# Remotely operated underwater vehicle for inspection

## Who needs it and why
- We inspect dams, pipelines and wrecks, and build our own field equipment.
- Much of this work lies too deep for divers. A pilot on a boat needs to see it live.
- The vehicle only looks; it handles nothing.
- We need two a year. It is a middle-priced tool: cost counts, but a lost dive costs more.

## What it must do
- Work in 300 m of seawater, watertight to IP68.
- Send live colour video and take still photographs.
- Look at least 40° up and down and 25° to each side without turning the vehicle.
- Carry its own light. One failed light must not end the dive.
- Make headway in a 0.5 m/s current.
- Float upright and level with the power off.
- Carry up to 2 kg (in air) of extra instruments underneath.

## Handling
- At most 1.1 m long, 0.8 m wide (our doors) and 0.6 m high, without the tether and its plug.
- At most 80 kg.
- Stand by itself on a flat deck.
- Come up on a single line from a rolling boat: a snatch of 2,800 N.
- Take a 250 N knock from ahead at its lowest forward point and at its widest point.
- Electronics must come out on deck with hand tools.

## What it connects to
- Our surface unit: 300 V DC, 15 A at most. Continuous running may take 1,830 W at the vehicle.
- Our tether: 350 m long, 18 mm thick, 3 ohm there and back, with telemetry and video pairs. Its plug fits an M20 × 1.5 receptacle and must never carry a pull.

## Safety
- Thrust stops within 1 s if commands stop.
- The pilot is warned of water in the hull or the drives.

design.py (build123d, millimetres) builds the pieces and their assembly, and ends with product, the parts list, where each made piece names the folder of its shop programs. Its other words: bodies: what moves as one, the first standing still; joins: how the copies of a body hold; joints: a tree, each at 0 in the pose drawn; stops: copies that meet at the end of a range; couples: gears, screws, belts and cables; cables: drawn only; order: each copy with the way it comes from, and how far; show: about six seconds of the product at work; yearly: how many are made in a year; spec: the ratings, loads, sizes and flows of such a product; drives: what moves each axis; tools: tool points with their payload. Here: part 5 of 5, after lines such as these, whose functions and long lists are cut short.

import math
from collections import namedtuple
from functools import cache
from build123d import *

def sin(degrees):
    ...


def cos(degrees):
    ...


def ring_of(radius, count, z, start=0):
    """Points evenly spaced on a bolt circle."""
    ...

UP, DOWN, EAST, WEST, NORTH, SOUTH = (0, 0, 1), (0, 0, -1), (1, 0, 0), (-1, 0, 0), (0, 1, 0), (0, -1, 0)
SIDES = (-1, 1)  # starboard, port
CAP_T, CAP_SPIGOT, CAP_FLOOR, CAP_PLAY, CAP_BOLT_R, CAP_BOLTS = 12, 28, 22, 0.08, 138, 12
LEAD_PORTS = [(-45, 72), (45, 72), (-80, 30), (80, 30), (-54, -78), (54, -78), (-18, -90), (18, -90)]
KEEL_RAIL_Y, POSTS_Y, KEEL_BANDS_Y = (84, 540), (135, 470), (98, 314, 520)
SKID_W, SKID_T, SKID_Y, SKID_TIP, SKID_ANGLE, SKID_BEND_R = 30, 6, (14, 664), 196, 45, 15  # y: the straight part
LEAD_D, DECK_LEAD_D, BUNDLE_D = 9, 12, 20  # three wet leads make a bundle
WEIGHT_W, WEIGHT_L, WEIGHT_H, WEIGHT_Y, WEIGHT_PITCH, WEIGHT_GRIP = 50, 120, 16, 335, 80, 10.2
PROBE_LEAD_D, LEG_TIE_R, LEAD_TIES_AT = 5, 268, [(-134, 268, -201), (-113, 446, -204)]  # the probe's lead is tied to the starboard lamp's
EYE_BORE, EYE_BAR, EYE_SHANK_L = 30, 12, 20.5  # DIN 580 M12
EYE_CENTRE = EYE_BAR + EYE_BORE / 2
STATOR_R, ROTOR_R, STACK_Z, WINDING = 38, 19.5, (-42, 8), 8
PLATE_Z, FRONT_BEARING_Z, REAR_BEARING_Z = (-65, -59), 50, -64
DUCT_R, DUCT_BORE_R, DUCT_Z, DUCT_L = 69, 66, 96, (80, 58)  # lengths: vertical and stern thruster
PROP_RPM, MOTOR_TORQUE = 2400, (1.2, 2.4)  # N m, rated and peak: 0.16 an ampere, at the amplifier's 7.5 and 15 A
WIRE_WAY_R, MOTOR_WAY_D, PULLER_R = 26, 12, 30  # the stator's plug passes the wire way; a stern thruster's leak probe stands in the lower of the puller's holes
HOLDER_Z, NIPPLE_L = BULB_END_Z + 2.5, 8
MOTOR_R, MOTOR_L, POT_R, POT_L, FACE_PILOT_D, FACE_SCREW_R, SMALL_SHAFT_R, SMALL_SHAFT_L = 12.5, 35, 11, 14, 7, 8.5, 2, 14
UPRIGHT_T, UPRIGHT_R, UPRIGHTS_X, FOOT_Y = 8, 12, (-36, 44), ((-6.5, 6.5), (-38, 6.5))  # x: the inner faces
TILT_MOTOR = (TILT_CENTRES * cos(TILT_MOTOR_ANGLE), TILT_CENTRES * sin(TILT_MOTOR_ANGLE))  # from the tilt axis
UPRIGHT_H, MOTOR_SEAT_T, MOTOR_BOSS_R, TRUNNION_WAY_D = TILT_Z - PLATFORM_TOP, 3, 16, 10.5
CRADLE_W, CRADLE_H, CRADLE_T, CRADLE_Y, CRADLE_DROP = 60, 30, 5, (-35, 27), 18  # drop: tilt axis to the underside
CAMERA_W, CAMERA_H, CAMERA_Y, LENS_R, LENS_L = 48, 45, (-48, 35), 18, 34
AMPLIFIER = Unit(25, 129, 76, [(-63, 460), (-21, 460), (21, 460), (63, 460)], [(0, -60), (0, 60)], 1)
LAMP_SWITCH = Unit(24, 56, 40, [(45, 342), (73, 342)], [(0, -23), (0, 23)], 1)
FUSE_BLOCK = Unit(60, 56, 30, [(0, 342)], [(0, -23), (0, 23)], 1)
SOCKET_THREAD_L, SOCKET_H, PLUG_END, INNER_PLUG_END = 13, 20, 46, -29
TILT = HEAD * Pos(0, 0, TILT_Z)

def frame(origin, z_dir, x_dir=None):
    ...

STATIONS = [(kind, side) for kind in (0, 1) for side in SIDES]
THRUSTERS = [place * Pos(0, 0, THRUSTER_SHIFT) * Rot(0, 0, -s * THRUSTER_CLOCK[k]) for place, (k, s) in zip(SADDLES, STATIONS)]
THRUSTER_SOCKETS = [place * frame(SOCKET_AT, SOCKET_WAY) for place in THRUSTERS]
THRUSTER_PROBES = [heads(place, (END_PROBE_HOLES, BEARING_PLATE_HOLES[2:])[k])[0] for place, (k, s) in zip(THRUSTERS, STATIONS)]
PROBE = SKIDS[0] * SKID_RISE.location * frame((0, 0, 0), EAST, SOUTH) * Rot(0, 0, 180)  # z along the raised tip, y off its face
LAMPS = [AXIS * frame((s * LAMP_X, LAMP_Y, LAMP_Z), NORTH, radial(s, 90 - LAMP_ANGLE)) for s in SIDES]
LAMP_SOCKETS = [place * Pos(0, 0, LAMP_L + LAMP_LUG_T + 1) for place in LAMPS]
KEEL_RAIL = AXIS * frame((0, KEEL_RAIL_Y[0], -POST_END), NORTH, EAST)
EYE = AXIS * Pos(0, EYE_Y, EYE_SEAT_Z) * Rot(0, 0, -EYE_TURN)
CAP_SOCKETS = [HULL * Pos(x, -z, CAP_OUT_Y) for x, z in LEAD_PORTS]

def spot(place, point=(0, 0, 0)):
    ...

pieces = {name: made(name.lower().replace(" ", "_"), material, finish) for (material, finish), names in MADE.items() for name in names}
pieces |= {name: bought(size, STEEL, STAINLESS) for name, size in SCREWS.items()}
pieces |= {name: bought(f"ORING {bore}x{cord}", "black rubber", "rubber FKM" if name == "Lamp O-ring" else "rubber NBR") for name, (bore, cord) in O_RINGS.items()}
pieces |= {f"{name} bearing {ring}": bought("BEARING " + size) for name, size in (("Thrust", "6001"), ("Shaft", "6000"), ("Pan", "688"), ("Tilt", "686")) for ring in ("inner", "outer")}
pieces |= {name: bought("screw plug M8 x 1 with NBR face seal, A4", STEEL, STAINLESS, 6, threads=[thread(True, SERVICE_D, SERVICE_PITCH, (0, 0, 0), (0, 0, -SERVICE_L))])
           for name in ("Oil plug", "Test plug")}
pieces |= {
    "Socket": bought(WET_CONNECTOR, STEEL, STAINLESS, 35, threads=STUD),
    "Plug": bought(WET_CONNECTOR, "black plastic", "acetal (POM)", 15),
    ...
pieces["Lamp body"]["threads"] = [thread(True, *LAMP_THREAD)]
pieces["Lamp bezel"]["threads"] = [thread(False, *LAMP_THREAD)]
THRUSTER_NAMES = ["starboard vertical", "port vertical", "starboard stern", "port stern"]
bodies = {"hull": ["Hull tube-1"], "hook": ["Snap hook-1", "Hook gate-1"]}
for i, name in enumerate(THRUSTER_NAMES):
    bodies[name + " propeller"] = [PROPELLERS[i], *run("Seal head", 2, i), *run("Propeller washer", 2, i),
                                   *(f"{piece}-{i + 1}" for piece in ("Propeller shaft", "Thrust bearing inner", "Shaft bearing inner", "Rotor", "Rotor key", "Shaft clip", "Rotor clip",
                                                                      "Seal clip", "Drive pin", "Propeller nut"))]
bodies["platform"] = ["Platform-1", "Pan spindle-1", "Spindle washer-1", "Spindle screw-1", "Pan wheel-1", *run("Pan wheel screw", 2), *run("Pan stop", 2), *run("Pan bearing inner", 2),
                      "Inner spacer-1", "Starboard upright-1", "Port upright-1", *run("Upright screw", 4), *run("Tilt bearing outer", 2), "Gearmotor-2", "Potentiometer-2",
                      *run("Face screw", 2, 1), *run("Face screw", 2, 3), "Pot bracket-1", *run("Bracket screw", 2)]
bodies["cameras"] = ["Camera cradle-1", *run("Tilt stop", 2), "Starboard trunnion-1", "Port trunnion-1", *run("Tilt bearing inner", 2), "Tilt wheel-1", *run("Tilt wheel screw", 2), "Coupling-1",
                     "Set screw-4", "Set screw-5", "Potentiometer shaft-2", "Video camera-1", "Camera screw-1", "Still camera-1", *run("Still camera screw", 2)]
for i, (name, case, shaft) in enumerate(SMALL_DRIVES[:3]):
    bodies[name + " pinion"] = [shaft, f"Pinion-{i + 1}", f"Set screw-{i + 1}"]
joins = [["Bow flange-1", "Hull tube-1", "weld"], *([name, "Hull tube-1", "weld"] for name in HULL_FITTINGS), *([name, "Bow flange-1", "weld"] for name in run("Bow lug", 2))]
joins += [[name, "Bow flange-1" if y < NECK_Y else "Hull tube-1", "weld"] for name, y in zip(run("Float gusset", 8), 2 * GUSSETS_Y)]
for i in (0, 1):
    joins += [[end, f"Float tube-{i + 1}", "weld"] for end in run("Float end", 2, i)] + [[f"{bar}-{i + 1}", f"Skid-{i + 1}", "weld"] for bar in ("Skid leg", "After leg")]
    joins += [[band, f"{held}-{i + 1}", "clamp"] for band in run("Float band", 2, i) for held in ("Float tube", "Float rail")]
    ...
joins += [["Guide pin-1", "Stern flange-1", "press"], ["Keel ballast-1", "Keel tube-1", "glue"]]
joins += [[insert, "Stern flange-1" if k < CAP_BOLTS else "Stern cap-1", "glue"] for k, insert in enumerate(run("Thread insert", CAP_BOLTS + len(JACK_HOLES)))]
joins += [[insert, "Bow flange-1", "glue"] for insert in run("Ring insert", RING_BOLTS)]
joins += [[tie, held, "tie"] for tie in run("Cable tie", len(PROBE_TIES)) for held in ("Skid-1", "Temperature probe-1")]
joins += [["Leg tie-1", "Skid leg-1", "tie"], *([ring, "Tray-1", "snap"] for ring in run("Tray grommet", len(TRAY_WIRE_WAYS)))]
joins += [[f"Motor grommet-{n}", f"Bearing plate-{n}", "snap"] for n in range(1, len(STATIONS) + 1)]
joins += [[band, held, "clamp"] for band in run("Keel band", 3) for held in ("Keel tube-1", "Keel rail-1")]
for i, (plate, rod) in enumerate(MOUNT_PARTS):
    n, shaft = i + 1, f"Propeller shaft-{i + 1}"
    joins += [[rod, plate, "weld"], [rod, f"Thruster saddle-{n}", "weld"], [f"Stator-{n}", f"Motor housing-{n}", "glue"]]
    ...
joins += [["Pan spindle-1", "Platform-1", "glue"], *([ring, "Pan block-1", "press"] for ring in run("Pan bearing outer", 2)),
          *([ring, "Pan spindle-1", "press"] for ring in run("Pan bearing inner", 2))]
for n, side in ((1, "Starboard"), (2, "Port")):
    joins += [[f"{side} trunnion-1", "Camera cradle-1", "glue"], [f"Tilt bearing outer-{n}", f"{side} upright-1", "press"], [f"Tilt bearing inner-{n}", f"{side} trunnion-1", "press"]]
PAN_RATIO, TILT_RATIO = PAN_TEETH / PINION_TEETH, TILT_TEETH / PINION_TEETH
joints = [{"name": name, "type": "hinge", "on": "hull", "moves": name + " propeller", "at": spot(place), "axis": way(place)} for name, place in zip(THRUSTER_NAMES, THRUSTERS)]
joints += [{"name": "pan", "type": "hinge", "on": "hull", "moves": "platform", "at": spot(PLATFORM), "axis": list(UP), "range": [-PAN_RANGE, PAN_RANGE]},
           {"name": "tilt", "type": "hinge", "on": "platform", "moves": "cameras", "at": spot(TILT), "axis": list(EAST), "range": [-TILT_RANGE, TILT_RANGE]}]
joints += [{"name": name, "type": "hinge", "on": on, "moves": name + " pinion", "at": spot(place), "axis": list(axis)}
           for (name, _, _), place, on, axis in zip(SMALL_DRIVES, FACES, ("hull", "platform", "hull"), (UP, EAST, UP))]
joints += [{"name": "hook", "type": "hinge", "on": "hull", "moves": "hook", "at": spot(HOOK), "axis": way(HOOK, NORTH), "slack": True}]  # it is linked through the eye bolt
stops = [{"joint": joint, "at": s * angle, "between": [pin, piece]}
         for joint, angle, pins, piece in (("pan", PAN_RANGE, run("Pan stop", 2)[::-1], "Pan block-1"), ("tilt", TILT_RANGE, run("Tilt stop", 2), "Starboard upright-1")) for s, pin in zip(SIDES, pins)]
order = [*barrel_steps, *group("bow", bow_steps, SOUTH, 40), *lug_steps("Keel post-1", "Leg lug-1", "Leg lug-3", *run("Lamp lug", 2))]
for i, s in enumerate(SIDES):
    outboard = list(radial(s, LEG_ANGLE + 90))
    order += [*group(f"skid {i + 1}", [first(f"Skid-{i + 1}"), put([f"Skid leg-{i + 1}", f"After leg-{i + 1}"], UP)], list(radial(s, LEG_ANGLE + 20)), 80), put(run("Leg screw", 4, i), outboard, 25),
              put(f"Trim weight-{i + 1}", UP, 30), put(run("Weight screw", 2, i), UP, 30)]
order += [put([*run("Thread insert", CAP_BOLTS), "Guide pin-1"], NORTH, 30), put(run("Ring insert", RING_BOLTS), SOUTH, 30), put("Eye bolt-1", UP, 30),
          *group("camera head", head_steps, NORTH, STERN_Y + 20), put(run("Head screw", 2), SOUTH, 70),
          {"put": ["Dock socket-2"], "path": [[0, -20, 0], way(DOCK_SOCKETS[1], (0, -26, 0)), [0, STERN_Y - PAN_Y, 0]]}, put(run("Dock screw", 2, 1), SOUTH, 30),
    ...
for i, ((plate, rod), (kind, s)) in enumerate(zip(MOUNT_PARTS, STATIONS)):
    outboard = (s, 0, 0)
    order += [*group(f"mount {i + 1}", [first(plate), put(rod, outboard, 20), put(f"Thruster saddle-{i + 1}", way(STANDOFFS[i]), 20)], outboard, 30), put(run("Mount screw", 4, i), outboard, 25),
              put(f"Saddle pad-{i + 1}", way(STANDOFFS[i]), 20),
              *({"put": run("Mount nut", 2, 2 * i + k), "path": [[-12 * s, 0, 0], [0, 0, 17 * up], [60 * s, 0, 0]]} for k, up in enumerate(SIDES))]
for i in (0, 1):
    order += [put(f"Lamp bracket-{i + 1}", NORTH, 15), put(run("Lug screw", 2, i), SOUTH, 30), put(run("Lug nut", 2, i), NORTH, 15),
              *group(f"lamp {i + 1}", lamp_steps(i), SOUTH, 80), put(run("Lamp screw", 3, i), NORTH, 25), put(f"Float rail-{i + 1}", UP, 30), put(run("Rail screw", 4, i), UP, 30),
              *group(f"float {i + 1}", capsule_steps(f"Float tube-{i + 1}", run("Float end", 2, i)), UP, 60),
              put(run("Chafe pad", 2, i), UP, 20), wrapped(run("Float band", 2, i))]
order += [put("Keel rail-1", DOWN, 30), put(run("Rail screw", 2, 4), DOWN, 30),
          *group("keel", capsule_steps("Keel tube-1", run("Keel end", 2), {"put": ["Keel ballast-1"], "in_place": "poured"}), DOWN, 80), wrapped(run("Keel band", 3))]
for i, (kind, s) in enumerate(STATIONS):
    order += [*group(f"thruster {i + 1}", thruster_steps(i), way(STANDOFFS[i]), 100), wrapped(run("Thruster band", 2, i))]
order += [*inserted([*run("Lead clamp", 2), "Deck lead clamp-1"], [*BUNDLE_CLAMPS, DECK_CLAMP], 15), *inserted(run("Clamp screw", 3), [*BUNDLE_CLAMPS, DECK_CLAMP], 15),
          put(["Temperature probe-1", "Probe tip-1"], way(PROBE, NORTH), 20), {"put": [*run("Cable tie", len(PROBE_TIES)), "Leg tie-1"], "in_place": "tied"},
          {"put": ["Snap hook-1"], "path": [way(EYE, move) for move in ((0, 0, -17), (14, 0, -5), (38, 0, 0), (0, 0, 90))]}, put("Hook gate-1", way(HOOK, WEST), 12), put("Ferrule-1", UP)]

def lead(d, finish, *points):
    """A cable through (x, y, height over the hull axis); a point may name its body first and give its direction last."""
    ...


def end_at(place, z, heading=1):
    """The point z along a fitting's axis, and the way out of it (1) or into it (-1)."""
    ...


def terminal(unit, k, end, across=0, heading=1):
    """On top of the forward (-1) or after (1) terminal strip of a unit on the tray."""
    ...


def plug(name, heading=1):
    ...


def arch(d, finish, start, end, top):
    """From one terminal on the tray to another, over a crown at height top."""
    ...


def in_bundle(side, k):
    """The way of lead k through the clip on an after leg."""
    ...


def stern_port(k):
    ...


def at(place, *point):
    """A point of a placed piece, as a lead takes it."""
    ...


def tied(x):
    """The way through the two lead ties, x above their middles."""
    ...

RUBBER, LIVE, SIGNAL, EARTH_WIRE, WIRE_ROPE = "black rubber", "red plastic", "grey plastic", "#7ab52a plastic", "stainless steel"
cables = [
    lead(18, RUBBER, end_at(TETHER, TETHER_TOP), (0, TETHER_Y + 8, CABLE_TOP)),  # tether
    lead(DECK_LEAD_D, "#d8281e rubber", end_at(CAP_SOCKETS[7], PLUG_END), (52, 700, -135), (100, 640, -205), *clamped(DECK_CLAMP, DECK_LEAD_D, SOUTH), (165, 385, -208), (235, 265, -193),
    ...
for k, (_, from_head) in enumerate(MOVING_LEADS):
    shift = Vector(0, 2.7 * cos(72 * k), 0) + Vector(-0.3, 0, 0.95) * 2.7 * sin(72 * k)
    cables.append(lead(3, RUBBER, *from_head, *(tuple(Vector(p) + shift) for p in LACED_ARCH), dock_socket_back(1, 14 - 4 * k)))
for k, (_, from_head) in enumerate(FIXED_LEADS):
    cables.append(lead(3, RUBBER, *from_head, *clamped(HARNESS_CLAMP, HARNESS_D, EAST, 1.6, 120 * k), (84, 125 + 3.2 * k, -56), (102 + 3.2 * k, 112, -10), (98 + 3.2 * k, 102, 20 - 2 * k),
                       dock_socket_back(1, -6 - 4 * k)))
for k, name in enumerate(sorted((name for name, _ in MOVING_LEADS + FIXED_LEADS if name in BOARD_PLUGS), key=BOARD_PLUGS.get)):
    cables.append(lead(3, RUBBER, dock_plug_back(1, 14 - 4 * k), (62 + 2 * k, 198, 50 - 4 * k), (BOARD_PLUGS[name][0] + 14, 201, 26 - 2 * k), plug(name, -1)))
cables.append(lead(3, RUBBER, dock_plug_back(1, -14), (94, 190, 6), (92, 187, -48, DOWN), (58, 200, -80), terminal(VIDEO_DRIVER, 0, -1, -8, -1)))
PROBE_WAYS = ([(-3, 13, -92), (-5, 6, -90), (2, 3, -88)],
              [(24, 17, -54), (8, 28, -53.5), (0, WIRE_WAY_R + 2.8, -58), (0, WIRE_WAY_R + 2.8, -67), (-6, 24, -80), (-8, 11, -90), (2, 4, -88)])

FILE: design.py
for i, ((kind, s), k) in enumerate(zip(STATIONS, (1, 2, 0, 3))):  # k: the thruster's amplifier
    (x, z), place, amplifier_x = LEAD_PORTS[i], THRUSTERS[i], AMPLIFIER.places[k][0]
    down_the_side = ([(s * 168, 288, -130), (s * 122, 360, -135), (s * 100, 435, -165)], [(s * 222, 345, -150), (s * 175, 385, -162), (s * 122, 440, -174)])[kind]
    round_the_stern = ([(s * 102, 600, -128), (s * 110, 690, -58), (s * 78, 715, 30)], [(s * 120, 580, -140), (s * 128, 650, -76), (s * 112, 696, -10)])[kind]
    cables += [lead(LEAD_D, RUBBER, end_at(THRUSTER_SOCKETS[i], PLUG_END), *down_the_side, *in_bundle(s, kind), *round_the_stern, end_at(CAP_SOCKETS[i], PLUG_END, -1)),
               lead(5, RUBBER, terminal(AMPLIFIER, k, 1), ((amplifier_x + x) / 2, 542, 72 - 12 * kind), stern_port(i)),
               arch(5, LIVE, terminal(FUSE_BLOCK, 0, 1, amplifier_x / 3), terminal(AMPLIFIER, k, -1, -4, -1), 58),
               arch(3, SIGNAL, plug(f"amplifier {k + 1}"), terminal(AMPLIFIER, k, -1, 5, -1), 64),
               lead(5, LIVE, end_at(THRUSTER_SOCKETS[i], INNER_PLUG_END, -1), *(at(place, *p) for p in ((-10, 2, -87), (-21, -11, -86), (-4, -24, -84), (19, -14, -81), (22, 10, -81), (10, 23, -78))),
                    *(end_at(place * Pos(0, WIRE_WAY_R - 1, 0), z) for z in (PLATE_Z[0] - 2, STACK_Z[0] - WINDING))),  # one turn of slack, to plug it with the cap off
               lead(2, SIGNAL, end_at(THRUSTER_PROBES[i], 5 - kind), *(at(place, *p) for p in PROBE_WAYS[kind]), end_at(THRUSTER_SOCKETS[i] * Pos(0, 3), INNER_PLUG_END)),
               lead(2, SIGNAL, *(end_at(CAP_SOCKETS[i] * Pos(0, -4), -depth, -1) for depth in (SOCKET_THREAD_L, CAP_FLOOR + 2)), (x / 2 + 8, 556, 58 - 3 * i), *((6 + 2.2 * i, y, 54, SOUTH) for y in (520, 420)),
                    (34 + 2.2 * i, 330, 70), (60, 256, 30), plug("thruster leaks", -1))]
for i, s in enumerate(SIDES):
    along_the_keel = [tied(PROBE_LEAD_D / 2)[0], (-122, 368, -206), tied(PROBE_LEAD_D / 2)[1]] if s < 0 else [(132, 222, -180), (96, 280, -140), (88, 380, -150)]
    cables += [lead(LEAD_D, RUBBER, end_at(LAMP_SOCKETS[i], PLUG_END), (s * 200, 200, -118), (s * 182, 212, -165), *along_the_keel, *in_bundle(s, 2),
                    (s * 88, 600, -158), (s * 80, 678, -124), (s * 60, 690, -88), end_at(CAP_SOCKETS[4 + i], PLUG_END, -1)),
               *(lead(2, "white plastic", end_at(LAMP_SOCKETS[i] * Pos(2 * core, 0), INNER_PLUG_END, -1),
                      *(at(LAMPS[i], 11 * core * cos(90 * k), 11 * core * sin(90 * k), 92 - k) for k in range(1, 5)),
                      end_at(LAMPS[i] * Pos(0, 2 * core), HOLDER_Z + NIPPLE_L, -1)) for core in SIDES)]  # slack enough to plug them with the reflector out
cables += [lead(4, LIVE, terminal(LAMP_SWITCH, 0, 1), (44, 380, 24), (42, 410, 12, NORTH), (42, 516, 12, NORTH), (54, 533, 4), (65.5, 537.5, -18, DOWN), (65.5, 537.5, -45, DOWN),
                (58, 545, -63), (30, 553, -70), (0, 556, -72), (-44, 564, -75), stern_port(4)),  # to the starboard lamp
           lead(4, LIVE, terminal(LAMP_SWITCH, 1, 1), (84, 385, 30), (90, 440, 20), (87, 524, 8), (70.5, 542.5, -22, DOWN), (70.5, 542.5, -45, DOWN), (60, 560, -72), stern_port(5))]  # to the port lamp
# The tilt motor's two cores loop from its tags to their sleeve, under a tie round the can.
TILT_CAN = TILT * frame((UPRIGHTS_X[1] + MOTOR_SEAT_T + MOTOR_L, *TILT_MOTOR), EAST, NORTH)  # on its end; x aft, y up
on_can = lambda *points: [("platform", *at(TILT_CAN, *p)) for p in points]
cables += [lead(2.5, "white plastic", *on_can(*ring_of(MOTOR_R + 1.25, 12, -10), (MOTOR_R + 1.25, 0, -10))),
           *(lead(1.5, colour, *on_can((x, -4, 0), (x, -8, 5), (x, -17, 3), (x, -19, -6), (x + 6, -15, -15), (11, x - 7, -15), (14 - x / 4, -4, -13), (MOTOR_R + 1, 0, -8))) for x, colour in ((-6, LIVE), (-3, "blue plastic")))]

product = {
    "name": "CROV300 remotely operated underwater vehicle",
    "yearly": 2,
    "pieces": pieces,
    "bodies": bodies,
    "joins": joins,
    "joints": joints,
    "stops": stops,
    "couples": [{"follows": "pan motor", "drive": "pan", "ratio": -PAN_RATIO, "between": ["Pinion-1", "Pan wheel-1"]},
                {"follows": "tilt motor", "drive": "tilt", "ratio": -TILT_RATIO, "between": ["Pinion-2", "Tilt wheel-1"]},
                {"follows": "pan sensor", "drive": "pan", "ratio": -PAN_RATIO, "between": ["Pinion-3", "Pan wheel-1"]}],
    # The gearmotors give 0.3 N m, 0.6 at peak, at 15 rpm; a spur pair passes nine tenths of that.
    "drives": [*({"joint": name, "by": [f"Stator-{i + 1}", f"Rotor-{i + 1}"], "rated": MOTOR_TORQUE[0], "peak": MOTOR_TORQUE[1], "speed": PROP_RPM * 6} for i, name in enumerate(THRUSTER_NAMES)),
               *({"joint": joint, "by": [f"Gearmotor-{n}", f"Gearmotor shaft-{n}"], "rated": 0.27 * ratio, "peak": 0.54 * ratio, "speed": 15 * 6 / ratio}
                 for n, joint, ratio in ((1, "pan", PAN_RATIO), (2, "tilt", TILT_RATIO)))],
    "tools": [{"on": "Video camera-1", "at": spot(TILT, (0, CAMERA_Y[0] - LENS_L, CRADLE_T - CRADLE_DROP + CAMERA_H / 2)), "payload_kg": 0},
              {"on": "Keel rail-1", "at": spot(KEEL_RAIL, (0, 0, WEIGHT_Y - KEEL_RAIL_Y[0])), "payload_kg": 2}],
    "cables": cables,
    "order": order,
    "show": [{"move": {"starboard vertical": -720, "port vertical": 720, "tilt": 40}, "seconds": 1.4},
             {"light": True, "seconds": 0.4},
             {"move": {"starboard stern": -1080, "port stern": 1080, "pan": -30}, "seconds": 1.5},
             {"move": {"starboard stern": -1800, "port stern": 360, "pan": 30, "tilt": 0}, "seconds": 1.5},
             {"move": {"starboard vertical": 0, "port vertical": 0, "pan": 0, "tilt": -35}, "seconds": 1.4}],
    "spec": {"grams": 72000,
             "size": [710, 935, None], "volts": 300, "watts": 1830, "ip": 68,
             "loads": [{"on": "Eye bolt-1", "newtons": 2800, "way": list(UP), "at": spot(EYE, (0, 0, EYE_CENTRE + EYE_BORE / 2))},  # four times its weight, snatched from the sea
                       {"on": "Skid-1", "newtons": 250, "way": list(NORTH), "at": spot(PROBE, (0, 0, SKID_TIP))},  # a knock at full speed
                       {"on": "Vertical duct-1", "newtons": 250, "way": list(NORTH), "at": spot(THRUSTERS[0], (DUCT_R, 0, DUCT_Z + DUCT_L[0]))}]},
}
